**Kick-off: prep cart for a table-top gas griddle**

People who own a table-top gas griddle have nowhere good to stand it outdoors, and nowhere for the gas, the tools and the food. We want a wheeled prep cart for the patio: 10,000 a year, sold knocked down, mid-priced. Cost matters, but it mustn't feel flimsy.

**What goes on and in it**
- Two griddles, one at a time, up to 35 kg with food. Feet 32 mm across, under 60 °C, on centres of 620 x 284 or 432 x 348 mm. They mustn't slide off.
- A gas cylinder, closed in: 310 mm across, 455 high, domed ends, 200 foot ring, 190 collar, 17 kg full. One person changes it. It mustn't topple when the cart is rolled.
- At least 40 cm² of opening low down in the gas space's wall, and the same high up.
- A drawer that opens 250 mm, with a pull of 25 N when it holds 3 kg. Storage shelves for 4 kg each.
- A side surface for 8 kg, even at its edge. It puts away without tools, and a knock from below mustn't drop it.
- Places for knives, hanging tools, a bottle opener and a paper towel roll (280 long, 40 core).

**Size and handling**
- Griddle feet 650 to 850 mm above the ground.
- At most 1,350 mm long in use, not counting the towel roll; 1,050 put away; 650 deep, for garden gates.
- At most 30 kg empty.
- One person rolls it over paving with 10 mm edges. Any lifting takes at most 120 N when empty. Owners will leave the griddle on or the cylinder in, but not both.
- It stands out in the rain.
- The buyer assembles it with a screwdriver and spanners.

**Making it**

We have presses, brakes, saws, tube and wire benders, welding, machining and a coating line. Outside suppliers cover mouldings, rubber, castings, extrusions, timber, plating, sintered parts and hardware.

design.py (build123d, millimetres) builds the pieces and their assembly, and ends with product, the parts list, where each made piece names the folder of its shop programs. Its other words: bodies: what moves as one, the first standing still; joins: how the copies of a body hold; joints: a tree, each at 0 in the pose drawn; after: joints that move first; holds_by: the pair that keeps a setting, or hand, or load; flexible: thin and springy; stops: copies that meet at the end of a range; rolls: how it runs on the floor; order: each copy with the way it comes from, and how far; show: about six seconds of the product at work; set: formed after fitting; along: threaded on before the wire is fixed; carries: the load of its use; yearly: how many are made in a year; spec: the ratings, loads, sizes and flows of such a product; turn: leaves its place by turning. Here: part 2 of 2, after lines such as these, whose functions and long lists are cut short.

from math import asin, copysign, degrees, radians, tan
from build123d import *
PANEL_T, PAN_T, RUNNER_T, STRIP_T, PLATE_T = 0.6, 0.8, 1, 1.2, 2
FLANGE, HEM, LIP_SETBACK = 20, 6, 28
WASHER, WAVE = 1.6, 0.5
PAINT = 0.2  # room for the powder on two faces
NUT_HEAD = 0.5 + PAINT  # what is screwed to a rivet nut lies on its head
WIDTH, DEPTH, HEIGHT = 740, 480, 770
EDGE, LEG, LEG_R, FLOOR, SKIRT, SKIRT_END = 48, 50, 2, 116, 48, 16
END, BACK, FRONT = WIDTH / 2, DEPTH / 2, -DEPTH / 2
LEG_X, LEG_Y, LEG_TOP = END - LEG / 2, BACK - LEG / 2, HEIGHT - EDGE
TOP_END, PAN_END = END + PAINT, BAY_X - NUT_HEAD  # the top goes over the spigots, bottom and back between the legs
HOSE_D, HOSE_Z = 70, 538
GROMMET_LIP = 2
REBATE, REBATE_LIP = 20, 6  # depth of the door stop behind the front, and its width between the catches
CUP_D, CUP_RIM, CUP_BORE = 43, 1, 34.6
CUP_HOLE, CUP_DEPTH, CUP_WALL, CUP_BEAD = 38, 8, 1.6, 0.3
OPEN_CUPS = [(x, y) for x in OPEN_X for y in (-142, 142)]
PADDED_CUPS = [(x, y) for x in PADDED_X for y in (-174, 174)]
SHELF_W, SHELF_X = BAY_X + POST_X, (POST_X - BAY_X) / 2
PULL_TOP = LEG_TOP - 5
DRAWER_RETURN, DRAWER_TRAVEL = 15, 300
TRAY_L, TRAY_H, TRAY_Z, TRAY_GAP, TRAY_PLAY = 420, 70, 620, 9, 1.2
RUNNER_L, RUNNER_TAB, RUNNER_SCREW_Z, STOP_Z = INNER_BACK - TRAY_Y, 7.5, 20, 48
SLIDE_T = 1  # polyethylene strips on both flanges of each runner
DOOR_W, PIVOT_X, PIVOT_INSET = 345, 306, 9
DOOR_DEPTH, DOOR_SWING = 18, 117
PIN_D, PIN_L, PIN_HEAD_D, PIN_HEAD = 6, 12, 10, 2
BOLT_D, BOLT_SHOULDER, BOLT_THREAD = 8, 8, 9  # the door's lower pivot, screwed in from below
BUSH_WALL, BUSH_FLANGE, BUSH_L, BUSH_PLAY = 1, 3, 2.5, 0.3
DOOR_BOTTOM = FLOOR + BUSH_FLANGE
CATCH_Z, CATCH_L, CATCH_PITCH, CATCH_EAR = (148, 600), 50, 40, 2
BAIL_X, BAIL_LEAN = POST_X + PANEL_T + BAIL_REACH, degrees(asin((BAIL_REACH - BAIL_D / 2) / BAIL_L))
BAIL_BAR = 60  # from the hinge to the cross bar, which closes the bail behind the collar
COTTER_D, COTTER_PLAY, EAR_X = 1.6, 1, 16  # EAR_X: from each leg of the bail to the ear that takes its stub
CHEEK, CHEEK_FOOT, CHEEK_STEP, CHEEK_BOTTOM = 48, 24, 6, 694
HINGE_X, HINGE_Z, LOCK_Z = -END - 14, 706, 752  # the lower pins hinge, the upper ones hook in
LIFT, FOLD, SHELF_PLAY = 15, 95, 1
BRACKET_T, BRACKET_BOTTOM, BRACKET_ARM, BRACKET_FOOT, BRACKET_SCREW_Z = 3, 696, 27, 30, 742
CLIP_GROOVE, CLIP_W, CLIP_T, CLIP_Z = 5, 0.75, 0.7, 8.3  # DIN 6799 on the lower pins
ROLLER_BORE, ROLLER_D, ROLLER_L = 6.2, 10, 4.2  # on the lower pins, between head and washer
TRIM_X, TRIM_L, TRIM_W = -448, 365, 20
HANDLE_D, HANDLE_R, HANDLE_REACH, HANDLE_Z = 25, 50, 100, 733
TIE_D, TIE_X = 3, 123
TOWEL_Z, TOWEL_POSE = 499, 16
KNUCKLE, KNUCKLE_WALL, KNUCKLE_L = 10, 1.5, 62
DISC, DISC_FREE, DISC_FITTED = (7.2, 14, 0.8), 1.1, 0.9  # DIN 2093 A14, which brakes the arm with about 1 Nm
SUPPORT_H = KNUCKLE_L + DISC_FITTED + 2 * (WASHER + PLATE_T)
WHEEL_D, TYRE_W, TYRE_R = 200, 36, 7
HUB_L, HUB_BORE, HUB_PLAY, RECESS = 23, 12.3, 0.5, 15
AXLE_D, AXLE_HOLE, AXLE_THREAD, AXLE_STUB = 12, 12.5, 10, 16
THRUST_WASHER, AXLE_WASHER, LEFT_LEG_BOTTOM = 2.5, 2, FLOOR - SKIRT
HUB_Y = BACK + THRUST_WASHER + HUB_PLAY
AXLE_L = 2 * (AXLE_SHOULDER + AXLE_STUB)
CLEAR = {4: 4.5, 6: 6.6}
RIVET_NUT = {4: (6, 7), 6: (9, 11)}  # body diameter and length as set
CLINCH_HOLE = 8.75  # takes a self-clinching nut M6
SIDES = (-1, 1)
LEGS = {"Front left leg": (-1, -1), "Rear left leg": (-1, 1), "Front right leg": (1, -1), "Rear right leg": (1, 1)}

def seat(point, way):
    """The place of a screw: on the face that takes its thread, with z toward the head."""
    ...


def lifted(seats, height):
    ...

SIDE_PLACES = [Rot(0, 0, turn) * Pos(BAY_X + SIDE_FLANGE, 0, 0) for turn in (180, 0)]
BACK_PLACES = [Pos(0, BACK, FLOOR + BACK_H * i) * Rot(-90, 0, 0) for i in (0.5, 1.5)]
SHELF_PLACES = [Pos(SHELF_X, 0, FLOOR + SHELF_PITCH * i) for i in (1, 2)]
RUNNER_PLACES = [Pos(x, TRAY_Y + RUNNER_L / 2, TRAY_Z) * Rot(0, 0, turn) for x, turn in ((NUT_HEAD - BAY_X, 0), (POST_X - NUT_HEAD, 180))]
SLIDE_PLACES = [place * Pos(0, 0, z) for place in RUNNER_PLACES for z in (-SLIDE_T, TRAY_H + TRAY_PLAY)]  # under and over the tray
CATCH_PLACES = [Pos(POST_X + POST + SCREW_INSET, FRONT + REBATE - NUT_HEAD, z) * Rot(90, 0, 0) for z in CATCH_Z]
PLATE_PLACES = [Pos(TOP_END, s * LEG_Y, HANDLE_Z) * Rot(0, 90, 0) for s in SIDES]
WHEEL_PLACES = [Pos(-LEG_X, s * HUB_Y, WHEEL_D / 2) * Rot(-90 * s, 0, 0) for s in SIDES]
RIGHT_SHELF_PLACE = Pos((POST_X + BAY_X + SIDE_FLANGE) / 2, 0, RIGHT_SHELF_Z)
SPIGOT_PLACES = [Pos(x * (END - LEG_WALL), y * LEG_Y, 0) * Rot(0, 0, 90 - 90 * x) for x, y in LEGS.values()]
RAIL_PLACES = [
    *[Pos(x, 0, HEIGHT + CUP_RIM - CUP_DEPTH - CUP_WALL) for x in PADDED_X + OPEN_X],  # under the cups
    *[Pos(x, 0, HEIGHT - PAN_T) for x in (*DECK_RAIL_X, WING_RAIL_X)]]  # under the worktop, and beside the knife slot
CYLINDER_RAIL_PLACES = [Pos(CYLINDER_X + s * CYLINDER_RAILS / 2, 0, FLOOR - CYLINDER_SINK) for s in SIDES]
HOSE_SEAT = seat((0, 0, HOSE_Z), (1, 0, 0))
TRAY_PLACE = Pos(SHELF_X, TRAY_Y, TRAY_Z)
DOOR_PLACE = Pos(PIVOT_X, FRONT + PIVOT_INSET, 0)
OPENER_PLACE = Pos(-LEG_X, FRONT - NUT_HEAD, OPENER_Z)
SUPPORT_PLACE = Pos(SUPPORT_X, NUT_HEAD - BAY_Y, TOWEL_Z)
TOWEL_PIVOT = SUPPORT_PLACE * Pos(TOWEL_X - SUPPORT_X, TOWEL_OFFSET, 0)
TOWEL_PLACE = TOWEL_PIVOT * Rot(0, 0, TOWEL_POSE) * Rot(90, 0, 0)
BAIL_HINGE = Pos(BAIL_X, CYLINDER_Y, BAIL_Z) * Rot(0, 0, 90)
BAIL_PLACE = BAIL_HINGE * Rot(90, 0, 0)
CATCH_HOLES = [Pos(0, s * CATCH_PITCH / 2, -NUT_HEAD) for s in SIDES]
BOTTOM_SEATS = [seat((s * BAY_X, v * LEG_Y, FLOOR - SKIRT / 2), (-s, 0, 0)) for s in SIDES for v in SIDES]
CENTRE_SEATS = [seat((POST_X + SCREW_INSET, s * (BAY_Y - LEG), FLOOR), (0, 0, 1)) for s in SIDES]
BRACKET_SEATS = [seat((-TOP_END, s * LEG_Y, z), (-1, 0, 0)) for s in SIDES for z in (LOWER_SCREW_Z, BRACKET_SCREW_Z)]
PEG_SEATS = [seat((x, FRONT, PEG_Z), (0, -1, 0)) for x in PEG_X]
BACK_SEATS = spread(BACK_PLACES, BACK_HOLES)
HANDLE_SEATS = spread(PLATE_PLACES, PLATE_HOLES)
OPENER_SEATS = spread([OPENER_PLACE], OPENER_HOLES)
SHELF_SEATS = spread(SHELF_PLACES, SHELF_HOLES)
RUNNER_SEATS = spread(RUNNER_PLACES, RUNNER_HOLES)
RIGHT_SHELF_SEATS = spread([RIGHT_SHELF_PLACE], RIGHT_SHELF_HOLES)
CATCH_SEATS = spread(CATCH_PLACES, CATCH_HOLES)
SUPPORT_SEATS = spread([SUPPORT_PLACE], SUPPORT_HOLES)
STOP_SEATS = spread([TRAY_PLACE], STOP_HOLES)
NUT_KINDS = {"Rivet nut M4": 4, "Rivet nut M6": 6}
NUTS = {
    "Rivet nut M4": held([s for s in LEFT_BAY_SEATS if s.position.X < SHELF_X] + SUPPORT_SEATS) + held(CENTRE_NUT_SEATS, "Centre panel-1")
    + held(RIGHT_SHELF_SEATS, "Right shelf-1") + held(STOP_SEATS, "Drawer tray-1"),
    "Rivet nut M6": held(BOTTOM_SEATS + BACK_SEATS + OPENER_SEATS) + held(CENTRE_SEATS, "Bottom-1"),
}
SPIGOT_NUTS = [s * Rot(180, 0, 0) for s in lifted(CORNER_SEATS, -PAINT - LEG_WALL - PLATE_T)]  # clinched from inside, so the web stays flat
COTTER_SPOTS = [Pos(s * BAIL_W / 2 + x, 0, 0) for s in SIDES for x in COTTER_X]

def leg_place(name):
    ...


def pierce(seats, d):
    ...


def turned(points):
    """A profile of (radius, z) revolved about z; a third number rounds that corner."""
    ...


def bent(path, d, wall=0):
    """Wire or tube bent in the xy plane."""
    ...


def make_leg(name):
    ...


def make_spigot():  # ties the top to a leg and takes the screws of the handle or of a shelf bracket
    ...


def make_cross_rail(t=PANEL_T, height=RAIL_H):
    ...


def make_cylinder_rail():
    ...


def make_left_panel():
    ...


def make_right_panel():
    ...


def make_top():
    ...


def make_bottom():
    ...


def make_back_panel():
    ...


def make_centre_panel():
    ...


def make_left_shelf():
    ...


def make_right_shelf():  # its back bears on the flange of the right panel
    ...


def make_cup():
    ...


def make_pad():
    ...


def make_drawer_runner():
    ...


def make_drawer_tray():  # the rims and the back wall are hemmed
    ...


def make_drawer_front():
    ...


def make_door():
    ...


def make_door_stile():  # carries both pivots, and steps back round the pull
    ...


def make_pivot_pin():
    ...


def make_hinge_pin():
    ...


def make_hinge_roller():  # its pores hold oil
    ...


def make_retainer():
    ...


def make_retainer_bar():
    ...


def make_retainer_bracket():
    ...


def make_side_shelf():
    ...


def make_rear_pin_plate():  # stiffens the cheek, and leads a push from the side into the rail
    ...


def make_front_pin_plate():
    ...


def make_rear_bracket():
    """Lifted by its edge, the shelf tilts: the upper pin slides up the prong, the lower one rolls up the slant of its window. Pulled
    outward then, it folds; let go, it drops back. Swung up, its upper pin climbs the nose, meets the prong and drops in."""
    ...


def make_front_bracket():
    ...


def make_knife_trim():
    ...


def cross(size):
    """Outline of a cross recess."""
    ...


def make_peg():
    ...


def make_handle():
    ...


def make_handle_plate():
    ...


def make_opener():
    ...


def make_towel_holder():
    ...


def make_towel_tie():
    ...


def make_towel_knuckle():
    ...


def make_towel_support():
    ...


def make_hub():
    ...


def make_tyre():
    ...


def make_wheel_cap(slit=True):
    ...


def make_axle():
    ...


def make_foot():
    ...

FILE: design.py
# Bought parts
def make_screw(d, length):
    r, high = d, {4: 3.1, 6: 4.6}[d]
    with BuildPart() as screw:
        turned([(0, -length), (d / 2, -length), (d / 2, 0), (r, 0), (r, 0.45 * high), (0.6 * r, high), (0, high)])
        with BuildSketch(Plane.XY.offset(high)):
            Polygon(*cross(d), align=None)
        extrude(amount=-d / 2, mode=Mode.SUBTRACT)
    return screw.part


def make_hexagon(flats, height, bore=0, shank=(0, 0)):
    with BuildPart() as part:
        with BuildSketch():
            RegularPolygon(flats / 2, 6, major_radius=False)
            if bore:
                Circle(bore / 2, mode=Mode.SUBTRACT)
        extrude(amount=height)
        if shank[0]:
            Cylinder(shank[0] / 2, shank[1], align=(Align.CENTER, Align.CENTER, Align.MAX))
    return part.part

def make_washer(bore, outside, thickness):
    with BuildPart() as washer:
        turned([(bore / 2, 0), (outside / 2, 0), (outside / 2, thickness), (bore / 2, thickness)])
    return washer.part


def make_rivet_nut(thread):
    d, length = RIVET_NUT[thread]
    r, bore, grip = d / 2, thread / 2, PAN_T
    with BuildPart() as nut:
        turned([(bore, NUT_HEAD), (r + 0.5, NUT_HEAD), (r + 0.5, 0), (r, 0), (r, -grip), (r + 1, -grip),
                (r + 1, -grip - 1.7), (r, -grip - 1.7), (r, -length), (bore, -length)])
    return nut.part


def make_clinch_nut():
    with BuildPart() as nut:
        turned([(3, 4), (5.5, 4), (5.5, 0), (CLINCH_HOLE / 2, 0), (CLINCH_HOLE / 2, -0.9), (3, -0.9)])
    return nut.part


def make_shoulder_bolt():
    with BuildPart() as bolt:
        add(make_hexagon(10, 4, shank=(BOLT_D, BOLT_SHOULDER)))
        Cylinder(3, BOLT_SHOULDER + BOLT_THREAD, align=(Align.CENTER, Align.CENTER, Align.MAX))
    return bolt.part


def make_bush(pin):  # slit, so that it snaps into the sheet
    bore, r, under = (pin + BUSH_PLAY) / 2, pin / 2 + BUSH_WALL, -PAN_T - PAINT
    with BuildPart() as bush:
        turned([(bore, BUSH_FLANGE), (r + 2, BUSH_FLANGE), (r + 2, 0), (r, 0), (r, under), (r + 0.3, under), (r - 0.3, -BUSH_L), (bore, -BUSH_L)])
        Box(1.5, pin, 3 * BUSH_FLANGE, align=(Align.CENTER, Align.MIN, Align.CENTER), mode=Mode.SUBTRACT)
    return bush.part


def make_e_clip():
    with BuildPart() as clip:
        add(make_washer(CLIP_GROOVE, 11, CLIP_T))
        Box(11, 4.1, 3 * CLIP_T, align=(Align.MIN, Align.CENTER, Align.CENTER), mode=Mode.SUBTRACT)
    return clip.part


def make_disc_spring():  # at its free height
    bore, outside, t = DISC
    with BuildPart() as disc:
        turned([(bore / 2, 0), (outside / 2, DISC_FREE - t), (outside / 2, DISC_FREE), (bore / 2, t)])
    return disc.part


def make_catch():
    with BuildPart() as catch:
        Box(14, CATCH_L, CATCH_EAR, align=(Align.CENTER, Align.CENTER, Align.MIN))
        Box(14, CATCH_PITCH - 14, REBATE - NUT_HEAD - PANEL_T, align=(Align.CENTER, Align.CENTER, Align.MIN))
        pierce(CATCH_HOLES, CLEAR[4])
    return catch.part


def make_slide_strip():  # lies on the flat of a runner's flange
    with BuildPart() as strip:
        with Locations((3 * RUNNER_T, 0, 0)):
            Box(FLANGE - 3 * RUNNER_T, RUNNER_L - 6 * RUNNER_T, SLIDE_T, align=(Align.MIN, Align.CENTER, Align.MIN))
    return strip.part


def make_grommet():  # keeps the gas hose off the sheet's edge
    r, lip, t = HOSE_D / 2, GROMMET_LIP, PANEL_T
    with BuildPart() as grommet:
        turned([(r - lip, lip, 1), (r + lip, lip, 1), (r + lip, 0), (r, 0), (r, -t), (r + lip, -t), (r + lip, -t - lip, 1), (r - lip, -t - lip, 1)])
    return grommet.part


def make_hairpin_clip():
    d = COTTER_D - 0.1
    with BuildPart() as clip:
        bent(((-10, 0), (1, 0), [(24, 180, 3), (2, 30, 3), (3.9, -30, 3), (5.6, 35, 3.25), (0.2, -65, 2), (4, 0, 0)]), d)
    return clip.part


# Where the screws and pins stand
def over(seats, thickness):
    """The heads of screws that hold this thickness on rivet nuts."""
    return lifted(seats, NUT_HEAD + thickness)


SCREWS = {
    "Screw M6": {
        "back": over(BACK_SEATS, PANEL_T), "centre": over(CENTRE_SEATS, PANEL_T),
        "handle": lifted(HANDLE_SEATS, PLATE_T + WAVE), "opener": over(OPENER_SEATS, STRIP_T)},
    "Screw M4": {
        "left runner": over(RUNNER_SEATS[:2], RUNNER_T), "right runner": over(RUNNER_SEATS[2:], RUNNER_T), "shelves": over(SHELF_SEATS, PANEL_T),
        "right shelf": over(RIGHT_SHELF_SEATS, PANEL_T), "catches": over(CATCH_SEATS, CATCH_EAR), "support": over(SUPPORT_SEATS, PLATE_T)},
    "Hex screw": {"bottom": over(BOTTOM_SEATS, PAN_T + WASHER), "brackets": lifted(BRACKET_SEATS, BRACKET_T + WAVE)},
    # From inside the tray, tight on the tails of their nuts; their tips are the drawer's stops
    "Stop screw": {"drawer": [s * Rot(180, 0, 0) for s in lifted(STOP_SEATS, -RIVET_NUT[4][1])]},
}
DOOR_FOOT = DOOR_PLACE * Pos(0, 0, DOOR_BOTTOM + PANEL_T)
DOOR_PIN = DOOR_PLACE * Pos(0, 0, PULL_TOP - PIN_HEAD)

HINGE_PINS, LOCK_PINS = [[seat((HINGE_X, s * (BACK - PAN_T - PLATE_T), z), (0, -s, 0)) for s in SIDES] for z in (HINGE_Z, LOCK_Z)]
SUPPORT_BOTTOM = TOWEL_PIVOT * Pos(0, 0, -KNUCKLE_L / 2 - WASHER - PLATE_T)


def places(name):
    return sum(SCREWS[name].values(), [])


if __name__ == "__main__":
    back_panel, left_shelf, runner, plate = make_back_panel(), make_left_shelf(), make_drawer_runner(), make_handle_plate()
    slide_strip = make_slide_strip()
    hub, tyre, cap, foot, cup, pad = make_hub(), make_tyre(), make_wheel_cap(), make_foot(), make_cup(), make_pad()
    pin, roller, peg, catch, cotter = make_pivot_pin(), make_hinge_roller(), make_peg(), make_catch(), make_hairpin_clip()
    spigot, rail, cylinder_rail, hinge_pin, e_clip = make_spigot(), make_cross_rail(), make_cylinder_rail(), make_hinge_pin(), make_e_clip()
    screw_m6, screw_m4, hex_screw = make_screw(6, 16), make_screw(4, 12), make_hexagon(10, 4, shank=(6, 16))
    nut_m4, nut_m6, spigot_nut = make_rivet_nut(4), make_rivet_nut(6), make_clinch_nut()
    lock_nut, axle_nut = make_hexagon(10, 7, 6), make_hexagon(16, 11.4, AXLE_THREAD)
    thrust_washer, hinge_washer = make_washer(13, 24, THRUST_WASHER), make_washer(6.4, 18, WASHER)
    axle_washer, flat_washer, wave_washer = make_washer(10.5, 20, AXLE_WASHER), make_washer(6.4, 12, WASHER), make_washer(6.4, 12, WAVE)
    assembly = Compound(children=[
        leg_place("Front left leg") * make_leg("Front left leg"),  # Front left leg-1
        leg_place("Rear left leg") * make_leg("Rear left leg"),  # Rear left leg-1
        leg_place("Front right leg") * make_leg("Front right leg"),  # Front right leg-1
        leg_place("Rear right leg") * make_leg("Rear right leg"),  # Rear right leg-1
        *[place * spigot for place in SPIGOT_PLACES],  # Spigot
        SIDE_PLACES[0] * make_left_panel(),  # Left panel-1
        SIDE_PLACES[1] * make_right_panel(),  # Right panel-1
        SIDE_PLACES[1] * HOSE_SEAT * make_grommet(),  # Hose grommet-1
        Pos() * make_bottom(),  # Bottom-1

        *[place * back_panel for place in BACK_PLACES],  # Back panel
        Pos() * make_centre_panel(),  # Centre panel-1
        *[place * left_shelf for place in SHELF_PLACES],  # Left shelf
        RIGHT_SHELF_PLACE * make_right_shelf(),  # Right shelf-1
        Pos() * make_top(),  # Top-1
        *[place * rail for place in RAIL_PLACES],  # Cross rail
        *[place * cylinder_rail for place in CYLINDER_RAIL_PLACES],  # Cylinder rail
        *[Pos(x, y, HEIGHT) * cup for x, y in PADDED_CUPS + OPEN_CUPS],  # Cup
        *[Pos(x, y, HEIGHT + CUP_RIM - CUP_DEPTH) * pad for x, y in PADDED_CUPS],  # Pad
        *[place * runner for place in RUNNER_PLACES],  # Drawer runner
        *[place * slide_strip for place in SLIDE_PLACES],  # Slide strip
        TRAY_PLACE * make_drawer_tray(),  # Drawer tray-1
        Pos(SHELF_X, FRONT, 0) * make_drawer_front(),  # Drawer front-1
        DOOR_PLACE * make_door(),  # Door-1
        DOOR_PLACE * make_door_stile(),  # Door stile-1
        *[place * pin for place in (DOOR_PIN, *LOCK_PINS)],  # Pivot pin
        DOOR_FOOT * Pos(0, 0, -BOLT_SHOULDER) * Rot(180, 0, 0) * make_shoulder_bolt(),  # Pivot bolt-1
        DOOR_FOOT * Pos(0, 0, PLATE_T) * make_hexagon(11, 5, 6),  # Weld nut-1
        DOOR_PLACE * Pos(0, 0, FLOOR) * make_bush(BOLT_D),  # Lower bush-1
        DOOR_PLACE * Pos(0, 0, LEG_TOP + PAN_T) * make_bush(PIN_D),  # Upper bush-1
        *[place * catch for place in CATCH_PLACES],  # Magnetic catch
        BAIL_HINGE * make_retainer_bracket(),  # Retainer bracket-1
        BAIL_PLACE * make_retainer(),  # Retainer-1
        BAIL_PLACE * Pos(0, -BAIL_BAR, 0) * Rot(0, 90, 0) * make_retainer_bar(),  # Retainer bar-1
        *[BAIL_PLACE * spot * Rot(0, -90, 0) * cotter for spot in COTTER_SPOTS],  # Cotter pin
        Pos() * make_side_shelf(),  # Side shelf-1
        Pos() * make_front_pin_plate(),  # Front pin plate-1
        Pos() * make_rear_pin_plate(),  # Rear pin plate-1
        *[place * hinge_pin for place in HINGE_PINS],  # Hinge pin
        *[place * roller for place in lifted(HINGE_PINS, CLIP_Z - WASHER - ROLLER_L)],  # Hinge roller
        *[place * hinge_washer for place in lifted(HINGE_PINS, CLIP_Z - WASHER)],  # Hinge washer
        *[place * e_clip for place in lifted(HINGE_PINS, CLIP_Z)],  # Hinge clip
        Pos(TRIM_X, 0, HEIGHT) * make_knife_trim(),  # Knife trim-1
        *[place * peg for place in PEG_SEATS],  # Peg
        *[place * flat_washer for place in lifted(PEG_SEATS, -PAN_T - WASHER)],  # Peg washer
        *[place * Rot(180, 0, 0) * lock_nut for place in lifted(PEG_SEATS, -PAN_T - WASHER)],  # Peg nut
        Pos() * make_front_bracket(),  # Front bracket-1
        Pos() * make_rear_bracket(),  # Rear bracket-1
        Pos(TOP_END + PLATE_T, 0, HANDLE_Z) * make_handle(),  # Handle-1
        *[place * plate for place in PLATE_PLACES],  # Handle plate
        OPENER_PLACE * make_opener(),  # Opener-1
        SUPPORT_PLACE * make_towel_support(),  # Towel support-1
        TOWEL_PIVOT * Rot(0, 0, TOWEL_POSE) * make_towel_knuckle(),  # Towel knuckle-1
        TOWEL_PLACE * make_towel_holder(),  # Towel holder-1
        TOWEL_PLACE * Pos(TIE_X, 0, 0) * Rot(90, 0, 0) * make_towel_tie(),  # Towel tie-1
        SUPPORT_BOTTOM * Pos(0, 0, PLATE_T) * flat_washer,  # Friction washer-1
        TOWEL_PIVOT * Pos(0, 0, KNUCKLE_L / 2) * flat_washer,  # Towel washer-1
        TOWEL_PIVOT * Pos(0, 0, KNUCKLE_L / 2 + WASHER) * make_disc_spring(),  # Disc spring-1
        SUPPORT_BOTTOM * Pos(0, 0, SUPPORT_H) * make_hexagon(10, 4, shank=(6, 80)),  # Towel screw-1
        SUPPORT_BOTTOM * Rot(180, 0, 0) * lock_nut,  # Towel nut-1
        Pos(-LEG_X, 0, WHEEL_D / 2) * Rot(90, 0, 0) * make_axle(),  # Axle-1
        *[place * thrust_washer for place in lifted(WHEEL_PLACES, BACK - HUB_Y)],  # Thrust washer
        *[place * hub for place in WHEEL_PLACES],  # Hub
        *[place * tyre for place in WHEEL_PLACES],  # Tyre
        *[place * axle_washer for place in lifted(WHEEL_PLACES, HUB_L + HUB_PLAY)],  # Axle washer
        *[place * axle_nut for place in lifted(WHEEL_PLACES, HUB_L + HUB_PLAY + AXLE_WASHER)],  # Axle nut
        *[place * cap for place in lifted(WHEEL_PLACES, TYRE_W)],  # Wheel cap
        *[Pos(LEG_X, s * LEG_Y, 0) * Rot(0, 0, 90 - 90 * s) * foot for s in SIDES],  # Foot
        *[place * nut_m6 for place, _ in NUTS["Rivet nut M6"]],  # Rivet nut M6
        *[place * nut_m4 for place, _ in NUTS["Rivet nut M4"]],  # Rivet nut M4
        *[place * spigot_nut for place in SPIGOT_NUTS],  # Spigot nut
        *[place * flat_washer for place in over(BOTTOM_SEATS, PAN_T)],  # Bottom washer
        *[place * wave_washer for place in lifted(BRACKET_SEATS, BRACKET_T) + lifted(HANDLE_SEATS, PLATE_T)],  # Lock washer
        *[place * screw_m6 for place in places("Screw M6")],  # Screw M6
        *[place * screw_m4 for place in places("Screw M4")],  # Screw M4
        *[place * hex_screw for place in places("Hex screw")],  # Hex screw
        *[place * screw_m4 for place in places("Stop screw")],  # Stop screw
    ])


def copies(name, count, first=1):
    return [f"{name}-{i}" for i in range(first, first + count)]


def put(what, way=None, travel=30):
    return {"put": what if isinstance(what, list) else [what], **({"from": list(way), "travel": travel} if way else {})}


def group(name, *steps):
    return {"group": name, "steps": list(steps)}


def along(name, index, place, *onward):
    return {"put": [f"{name}-{index + 1}"], "path": [[30 * round(v) for v in Plane(place).z_dir], *onward]}


def drive(name, job, *onward):
    """The steps that drive the screws of one job; onward is the way by which they are brought to their holes."""
    return [along(name, places(name).index(place), place, *onward) for place in SCREWS[name][job]]


def set_nuts(*hosts):
    """The steps that set the rivet nuts of these copies."""
    return [along(nut, i, s) for nut in NUTS for i, (s, host) in enumerate(NUTS[nut]) if host in hosts]


def set_in(host):
    """The rivet nuts of this copy."""
    return [step["put"][0] for step in set_nuts(host)]


def slide_rail(copy, place, entry):
    """A rail goes up into its pan at x = entry, where no lip or hem is in the way, and slides to its place."""
    return {"put": [copy], "path": [[entry - place.position.X, 0, 0], [0, 0, -90]]}


*TOP_RAILS, WING_RAIL = zip(copies("Cross rail", len(RAIL_PLACES)), RAIL_PLACES)
GREY, STAINLESS, ZINC, BLACK = "#4b5158 paint", "stainless steel", "zinc steel", "black plastic"
LEFT, RIGHT, FORE, AFT, UP, DOWN = (-1, 0, 0), (1, 0, 0), (0, -1, 0), (0, 1, 0), (0, 0, 1), (0, 0, -1)
MADE = [
    ("mild steel S235", GREY, [*LEGS, "Spigot", "Cylinder rail", "Front pin plate", "Rear pin plate", "Towel support"]),
    ("steel S420MC", GREY, ["Front bracket", "Rear bracket"]),
    ("steel DC01", GREY, ["Left panel", "Right panel", "Bottom", "Back panel", "Centre panel", "Left shelf", "Right shelf", "Top",
                          "Cross rail", "Retainer bracket", "Side shelf"]),
    ("galvanised steel DX51D", ZINC, ["Drawer runner"]),
    ("stainless steel 430", STAINLESS, ["Drawer tray", "Drawer front", "Door", "Door stile", "Knife trim"]),
    ("stainless steel 304", STAINLESS, ["Pivot pin", "Hinge pin", "Handle", "Handle plate", "Opener", "Towel knuckle", "Towel holder", "Towel tie"]),
    ("mild steel S235", ZINC, ["Retainer", "Retainer bar"]),
    ("sintered bronze", "bronze", ["Hinge roller"]),
    ("free-cutting steel 11SMnPb30", ZINC, ["Axle"]),
    ("cold-heading steel C10C", "nickel", ["Peg"]),
    ("PP", BLACK, ["Cup", "Wheel cap"]),
    ("TPU", BLACK, ["Foot"]),  # a hard grade; the feet are the only brake
    ("PP", "#b9c6c2 plastic", ["Hub"]),
    ("rubber EPDM", "black rubber", ["Tyre"]),
    ("silicone", "#c4c6c4 plastic", ["Pad"]),
]

product = {
    "name": "Griddle prep cart",
    "yearly": 10000,
    "pieces": {
        **{name: {"folder": name.lower().replace(" ", "_"), "material": material, "finish": finish} for material, finish, names in MADE for name in names},
        **{nut: {"bought": f"rivet nut M{thread}, thin head", "material": "steel", "finish": ZINC, "set": True,
                 "threads": [{"male": False, "d": thread, "pitch": {4: 0.7, 6: 1}[thread], "from": [0, 0, NUT_HEAD], "to": [0, 0, -RIVET_NUT[thread][1]]}]}
           for nut, thread in NUT_KINDS.items()},
        "Spigot nut": {"bought": "CLINCH M6"},
        "Screw M6": {"bought": "ISO7045 M6x16"},
        "Screw M4": {"bought": "ISO7045 M4x12"},
        "Stop screw": {"bought": "ISO7045 M4x12"},  # with a locking patch on the thread
        "Hex screw": {"bought": "ISO4017 M6x16"},
        "Towel screw": {"bought": "ISO4017 M6x80"},
        "Towel nut": {"bought": "ISO7040 M6"},
        "Towel washer": {"bought": "ISO7089 M6"},
        "Friction washer": {"bought": "NYLON M6"},
        "Disc spring": {"bought": "disc spring DIN 2093 A14, 14 x 7.2 x 0.8, 600 N as fitted", "material": "stainless spring steel 301",
                        "finish": STAINLESS, "flexible": True},
        "Lock washer": {"bought": "DIN137 M6", "finish": ZINC},
        "Bottom washer": {"bought": "ISO7089 M6"},
        "Pivot bolt": {"bought": "hexagon shoulder bolt M6, shoulder 8 x 8", "material": "stainless steel 304", "finish": STAINLESS,
                       "threads": [{"male": True, "d": 6, "pitch": 1, "from": [0, 0, -BOLT_SHOULDER], "to": [0, 0, -BOLT_SHOULDER - BOLT_THREAD]}]},
        "Weld nut": {"bought": "weld nut M6", "material": "stainless steel 304", "finish": STAINLESS,
                     "threads": [{"male": False, "d": 6, "pitch": 1, "from": [0, 0, 0], "to": [0, 0, 5]}]},
        "Lower bush": {"bought": "slit snap-in bush, bore 8", "material": "PA6", "finish": "white plastic"},
        "Upper bush": {"bought": "slit snap-in bush, bore 6", "material": "PA6", "finish": "white plastic"},
        "Hinge washer": {"bought": "large washer 6.4 x 18 x 1.6", "material": "stainless steel 304", "finish": STAINLESS},
        "Hinge clip": {"bought": "DIN6799 5"},
        "Peg washer": {"bought": "ISO7089 M6"},
        "Peg nut": {"bought": "ISO7040 M6"},
        "Axle washer": {"bought": "ISO7089 M10"},
        "Thrust washer": {"bought": "ISO7089 M12"},
        "Axle nut": {"bought": "ISO7040 M10"},
        "Cotter pin": {"bought": "hairpin cotter clip 1.5 x 28", "material": "spring steel", "finish": ZINC, "flexible": True},
        "Hose grommet": {"bought": "open grommet for a hole of 70", "material": "rubber EPDM", "finish": "black rubber"},
        "Magnetic catch": {"bought": "magnetic catch 50 x 14, 10 N", "material": "ferrite magnet in ABS", "finish": BLACK, "grams": 12},
        "Slide strip": {"bought": "self-adhesive strip of UHMW polyethylene, 17 x 1 x 420", "material": "PE-UHMW", "finish": "white plastic", "grams": 7},
    },
    "bodies": {
        "frame": ["Bottom-1"],
        "door": ["Door-1", "Door stile-1", "Pivot pin-1", "Pivot bolt-1", "Weld nut-1"],
        "drawer": ["Drawer tray-1", "Drawer front-1", *copies("Stop screw", 2), *set_in("Drawer tray-1")],
        "shelf": ["Side shelf-1", "Knife trim-1", WING_RAIL[0], "Front pin plate-1", "Rear pin plate-1", *copies("Pivot pin", 2, 2),
                  *[copy for name in ("Hinge pin", "Hinge roller", "Hinge washer", "Hinge clip", "Peg", "Peg washer", "Peg nut") for copy in copies(name, 2)]],
        "towel arm": ["Towel knuckle-1", "Towel holder-1", "Towel tie-1"],
        "retainer": ["Retainer-1", "Retainer bar-1", *copies("Cotter pin", 4)],
        "front wheel": ["Hub-1", "Tyre-1", "Wheel cap-1"],
        "rear wheel": ["Hub-2", "Tyre-2", "Wheel cap-2"],
    },
    "joins": [
        *[[f"{leg}-1", "Left panel-1" if side < 0 else "Right panel-1", "weld"] for leg, (side, _) in LEGS.items()],  # TIG stitches
        *[[spigot, f"{leg}-1", "weld"] for spigot, leg in zip(copies("Spigot", 4), LEGS)],  # spot welds in the web
        *[[nut, f"Spigot-{i // 2 + 1}", "press"] for i, nut in enumerate(copies("Spigot nut", 8))],
        *[[rail, "Top-1", "weld"] for rail, _ in TOP_RAILS], [WING_RAIL[0], "Side shelf-1", "weld"],  # spot welds at both ends
        *[[rail, "Bottom-1", "weld"] for rail in copies("Cylinder rail", 2)],  # spot welds at both ends
        *[[plate, "Handle-1", "weld"] for plate in copies("Handle plate", 2)],  # TIG all round
        ["Door stile-1", "Door-1", "weld"],  # TIG at both tabs and behind the pull
        ["Pivot pin-1", "Door stile-1", "weld"], ["Weld nut-1", "Door stile-1", "weld"],  # projection welds, whose pips are left off
        *[[f"{side} pin plate-1", other, "weld"] for side in ("Front", "Rear") for other in ("Side shelf-1", WING_RAIL[0])],  # spot welds
        *[[pin, f"{side} pin plate-1", "weld"] for i, side in enumerate(("Front", "Rear"), 1)
          for pin in (f"Hinge pin-{i}", f"Pivot pin-{i + 1}")],  # TIG round the heads; the pins are masked for coating
        ["Lower bush-1", "Bottom-1", "snap"], ["Upper bush-1", "Top-1", "snap"],
        ["Drawer front-1", "Drawer tray-1", "weld"],  # spot welds in the finger recess, TIG tacks under the tray
        ["Retainer bracket-1", "Centre panel-1", "weld"],  # spot welds
        ["Retainer bar-1", "Retainer-1", "weld"],  # TIG at both ends
        ["Towel knuckle-1", "Towel holder-1", "weld"], ["Towel tie-1", "Towel holder-1", "weld"],  # TIG
        ["Knife trim-1", "Side shelf-1", "glue"],  # acrylic tape
        *[[strip, f"Drawer runner-{i // 2 + 1}", "glue"] for i, strip in enumerate(copies("Slide strip", 4))],  # their own adhesive
        *[[f"{nut}-{i + 1}", host, "crimp"] for nut in NUTS for i, (_, host) in enumerate(NUTS[nut])],
        ["Hose grommet-1", "Right panel-1", "snap"],
        *[[cup, "Top-1", "snap"] for cup in copies("Cup", 8)],
        *[[f"Pad-{i}", f"Cup-{i}", "press"] for i in range(1, 5)],
        *[[f"Tyre-{i}", f"Hub-{i}", "press"] for i in (1, 2)],
        *[[f"Wheel cap-{i}", f"Hub-{i}", "snap"] for i in (1, 2)],
        ["Foot-1", "Front right leg-1", "snap"], ["Foot-2", "Rear right leg-1", "snap"],
        *[[cotter, "Retainer-1", "clamp"] for cotter in copies("Cotter pin", 4)],
    ],

    "joints": [
        {"name": "door", "type": "hinge", "on": "frame", "moves": "door", "at": [PIVOT_X, FRONT + PIVOT_INSET, FLOOR], "axis": UP,
         "range": [0, DOOR_SWING], "holds_by": ["Magnetic catch-1", "Door-1"]},
        {"name": "drawer", "type": "slide", "on": "frame", "moves": "drawer", "at": [SHELF_X, 0, TRAY_Z], "axis": FORE, "range": [0, DRAWER_TRAVEL]},
        # Lifted straight here; by its edge it tilts 12 degrees as it rises. The hooks hold it only when it is level and down
        {"name": "shelf", "type": "turn-slide", "on": "frame", "moves": "shelf", "at": [HINGE_X, 0, HINGE_Z], "axis": UP, "about": FORE,
         "range": {"slide": [0, LIFT], "turn": [0, FOLD]}, "after": {"shelf.slide": LIFT}, "holds_by": ["Pivot pin-2", "Front bracket-1"]},
        {"name": "towel arm", "type": "hinge", "on": "frame", "moves": "towel arm", "at": list(TOWEL_PIVOT.position), "axis": UP,
         "range": [-53, 77], "holds_by": ["Friction washer-1", "Towel knuckle-1"]},
        # Raised past upright, it leans on the centre panel while the gas cylinder is changed; then it is laid over the collar
        {"name": "retainer", "type": "hinge", "on": "frame", "moves": "retainer", "at": list(BAIL_HINGE.position), "axis": FORE,
         "range": [-BAIL_LEAN, 180 + BAIL_LEAN], "holds_by": "hand"},
        *[{"name": name, "type": "hinge", "on": "frame", "moves": name, "at": list(place.position), "axis": AFT}
          for name, place in zip(("front wheel", "rear wheel"), WHEEL_PLACES)],
    ],
    "stops": [
        {"joint": "door", "at": 0, "between": ["Door-1", "Magnetic catch-1"]},
        {"joint": "door", "at": DOOR_SWING, "between": ["Door-1", "Front right leg-1"]},
        {"joint": "drawer", "at": 0, "between": ["Drawer front-1", "Drawer runner-1"]},
        {"joint": "drawer", "at": DRAWER_TRAVEL, "between": ["Stop screw-1", "Drawer runner-1"]},
        {"joint": "shelf.slide", "at": 0, "between": ["Hinge roller-1", "Front bracket-1"]},
        {"joint": "shelf.slide", "at": LIFT, "between": ["Hinge roller-1", "Front bracket-1"]},
        {"joint": "shelf.turn", "at": FOLD, "between": ["Side shelf-1", "Front left leg-1"]},
        {"joint": "retainer", "at": 180 + BAIL_LEAN, "between": ["Retainer-1", "Centre panel-1"]},
    ],
    # In use the handle is lifted first, so that the feet clear the floor
    "rolls": {"along": RIGHT, "wheels": [["front wheel", "Tyre-1"], ["rear wheel", "Tyre-2"]]},
    "order": [
        *[group(spigot, put(spigot), *[along("Spigot nut", k, SPIGOT_NUTS[k]) for k in (2 * i, 2 * i + 1)]) for i, spigot in enumerate(copies("Spigot", 4))],
        *[group(f"channel {i}", put(f"Drawer runner-{i}"), {"put": [f"Slide strip-{2 * i - 1}"], "path": [[0, 0, 20], [out, 0, 0]]},
                {"put": [f"Slide strip-{2 * i}"], "path": [[0, 0, -20], [out, 0, 0]]}) for i, out in ((1, 30), (2, -30))],
        group("left frame", put("Left panel-1"), put("Front left leg-1", FORE), put("Rear left leg-1", AFT), put("@Spigot-1", UP, 60), put("@Spigot-2", UP, 60),
              *set_nuts("Front left leg-1", "Rear left leg-1"), put("@channel 1", RIGHT), *drive("Screw M4", "left runner")),
        group("right frame", put("Right panel-1"), put("Front right leg-1", FORE), put("Rear right leg-1", AFT), put("@Spigot-3", UP, 60), put("@Spigot-4", UP, 60),
              *set_nuts("Front right leg-1", "Rear right leg-1"), put("Hose grommet-1", RIGHT, 50), put(copies("Foot", 2), DOWN)),
        group("centre", put("Centre panel-1"), put("Retainer bracket-1", RIGHT), *set_nuts("Centre panel-1"), put("@channel 2", LEFT), *drive("Screw M4", "right runner"),
              put(copies("Magnetic catch", 2), FORE), *drive("Screw M4", "catches")),
        group("retainer", put("Retainer-1"), put("Retainer bar-1", RIGHT)),
        group("right shelf", put("Right shelf-1"), *set_nuts("Right shelf-1")),
        group("drawer", put("Drawer tray-1"), put("Drawer front-1", FORE), *set_nuts("Drawer tray-1")),
        group("stile", put("Door stile-1"), put("Pivot pin-1", DOWN), put("Weld nut-1", UP)),
        group("door", put("Door-1"), {"put": ["@stile"], "path": [[0, 0, PIN_HEAD + 0.5], [0, 45, 0]]}),
        group("top", put("Top-1"), *[slide_rail(rail, place, copysign(END - LIP_SETBACK / 2, place.position.X))
                                     for rail, place in sorted(TOP_RAILS, key=lambda r: abs(r[1].position.X))],
              put(copies("Cup", 8), UP), put(copies("Pad", 4), UP), {"put": ["Upper bush-1"], "path": [[0, 0, 10], [0, 25, 0], [0, 0, -60]]}),
        group("handle", put("Handle-1"), put(copies("Handle plate", 2), LEFT)),

        group("side shelf", put("Side shelf-1"), slide_rail(*WING_RAIL, -END - CHEEK / 2), put("Front pin plate-1", AFT), put("Rear pin plate-1", FORE),
              put(["Hinge pin-1", "Pivot pin-2"], AFT), put(["Hinge pin-2", "Pivot pin-3"], FORE),
              put("Knife trim-1", UP), put(copies("Peg", 2), FORE), put(copies("Peg washer", 2), AFT), put(copies("Peg nut", 2), AFT),
              put("Hinge roller-1", AFT), put("Hinge roller-2", FORE),
              put("Front bracket-1", AFT), put("Hinge washer-1", AFT), put("Rear bracket-1", FORE), put("Hinge washer-2", FORE),
              put(copies("Hinge clip", 2), LEFT)),
        group("towel arm", put("Towel holder-1"), put("Towel tie-1", AFT), put("Towel knuckle-1", LEFT)),
        *[group(f"wheel {i}", put(f"Hub-{i}"), put(f"Tyre-{i}", way, 45)) for i, way in ((1, FORE), (2, AFT))],
        put("Bottom-1"), *[slide_rail(*rail, PAN_END - LIP_SETBACK / 2) for rail in zip(copies("Cylinder rail", 2), CYLINDER_RAIL_PLACES)],
        *set_nuts("Bottom-1"), put("Lower bush-1", UP),
        put("@left frame", LEFT), put("@right frame", RIGHT),
        *[along("Bottom washer", i, place, (0, 0, -60)) for i, place in enumerate(BOTTOM_SEATS)], *drive("Hex screw", "bottom", (0, 0, -60)),
        put(copies("Back panel", 2), AFT, 40), *drive("Screw M6", "back", (0, -DEPTH, 0)),
        put("Axle-1", FORE, AXLE_L),
        *[step for i, way in ((1, FORE), (2, AFT)) for step in (
            put(f"Thrust washer-{i}", way, 45), put(f"@wheel {i}", way, 45), put(f"Axle washer-{i}", way), put(f"Axle nut-{i}", way), put(f"Wheel cap-{i}", way))],
        put("@centre", UP, HEIGHT), *drive("Screw M6", "centre"),
        {"put": ["@retainer"], "path": [[0, -14, 0], [60, 0, 0], [0, -DEPTH, 0]]}, put(copies("Cotter pin", 4), RIGHT),
        put("@right shelf", UP, 200), put(copies("Left shelf", 2), FORE, DEPTH), *drive("Screw M4", "shelves"), *drive("Screw M4", "right shelf"),
        put("@drawer", FORE, DEPTH), *drive("Stop screw", "drawer"),
        put("@top", UP, 60),
        put("@handle", RIGHT), put(copies("Lock washer", 4, 5), RIGHT), *drive("Screw M6", "handle"), put("Opener-1", FORE), *drive("Screw M6", "opener"),
        put("@side shelf", LEFT), {"put": copies("Lock washer", 4), "path": [[-30, 0, 0], [0, 0, -100]]}, *drive("Hex screw", "brackets", (0, 0, -100)),
        # The door's pin goes up into its bush, the foot swings in over the floor, and the bolt follows from below
        {"put": ["@door"], "turn": {"at": [PIVOT_X, FRONT + DOOR_DEPTH, LEG_TOP], "axis": LEFT, "angle": 2}, "path": [[0, 0, -PIN_L], [0, -60, 0]]},
        put("Pivot bolt-1", DOWN, 60),
        put("Towel support-1", RIGHT, 45), *drive("Screw M4", "support"),
        put("Friction washer-1", RIGHT), put("@towel arm", RIGHT), put("Towel washer-1", RIGHT), put("Disc spring-1", RIGHT),
        put("Towel screw-1", UP, 80), put("Towel nut-1", DOWN),
    ],
    "show": [
        {"move": {"roll": 200}, "seconds": 1},
        {"move": {"door": 100, "drawer": 250}, "seconds": 1.2},
        {"move": {"retainer": 180 + BAIL_LEAN, "shelf.slide": LIFT}, "seconds": 1},
        {"move": {"shelf.turn": FOLD, "towel arm": 74}, "seconds": 1.2},
        {"move": {"shelf.slide": 0, "retainer": 0}, "seconds": 0.6},
        {"move": {"shelf.slide": LIFT, "door": 0, "drawer": 0}, "seconds": 0.8},
        {"move": {"shelf.turn": 0, "towel arm": 0}, "seconds": 1},
        {"move": {"shelf.slide": 0}, "seconds": 0.4},
    ],
    "carries": [
        {"on": copies("Cup", 4, 5), "newtons": 400},  # the griddle, whose feet stand on the floors of the cups
        {"on": copies("Cylinder rail", 2), "newtons": 170},  # the full gas cylinder
        {"on": ["Side shelf-1"], "newtons": 90},
        *[{"on": [shelf], "newtons": 50} for shelf in (*copies("Left shelf", 2), "Right shelf-1")],
        {"on": ["Drawer tray-1"], "newtons": 30},
    ],
    "spec": {"size": [None, 572, HEIGHT], "grams": 26600,
             "loads": [{"on": "Handle-1", "newtons": 260, "way": UP}]},  # lifted with the griddle on
}
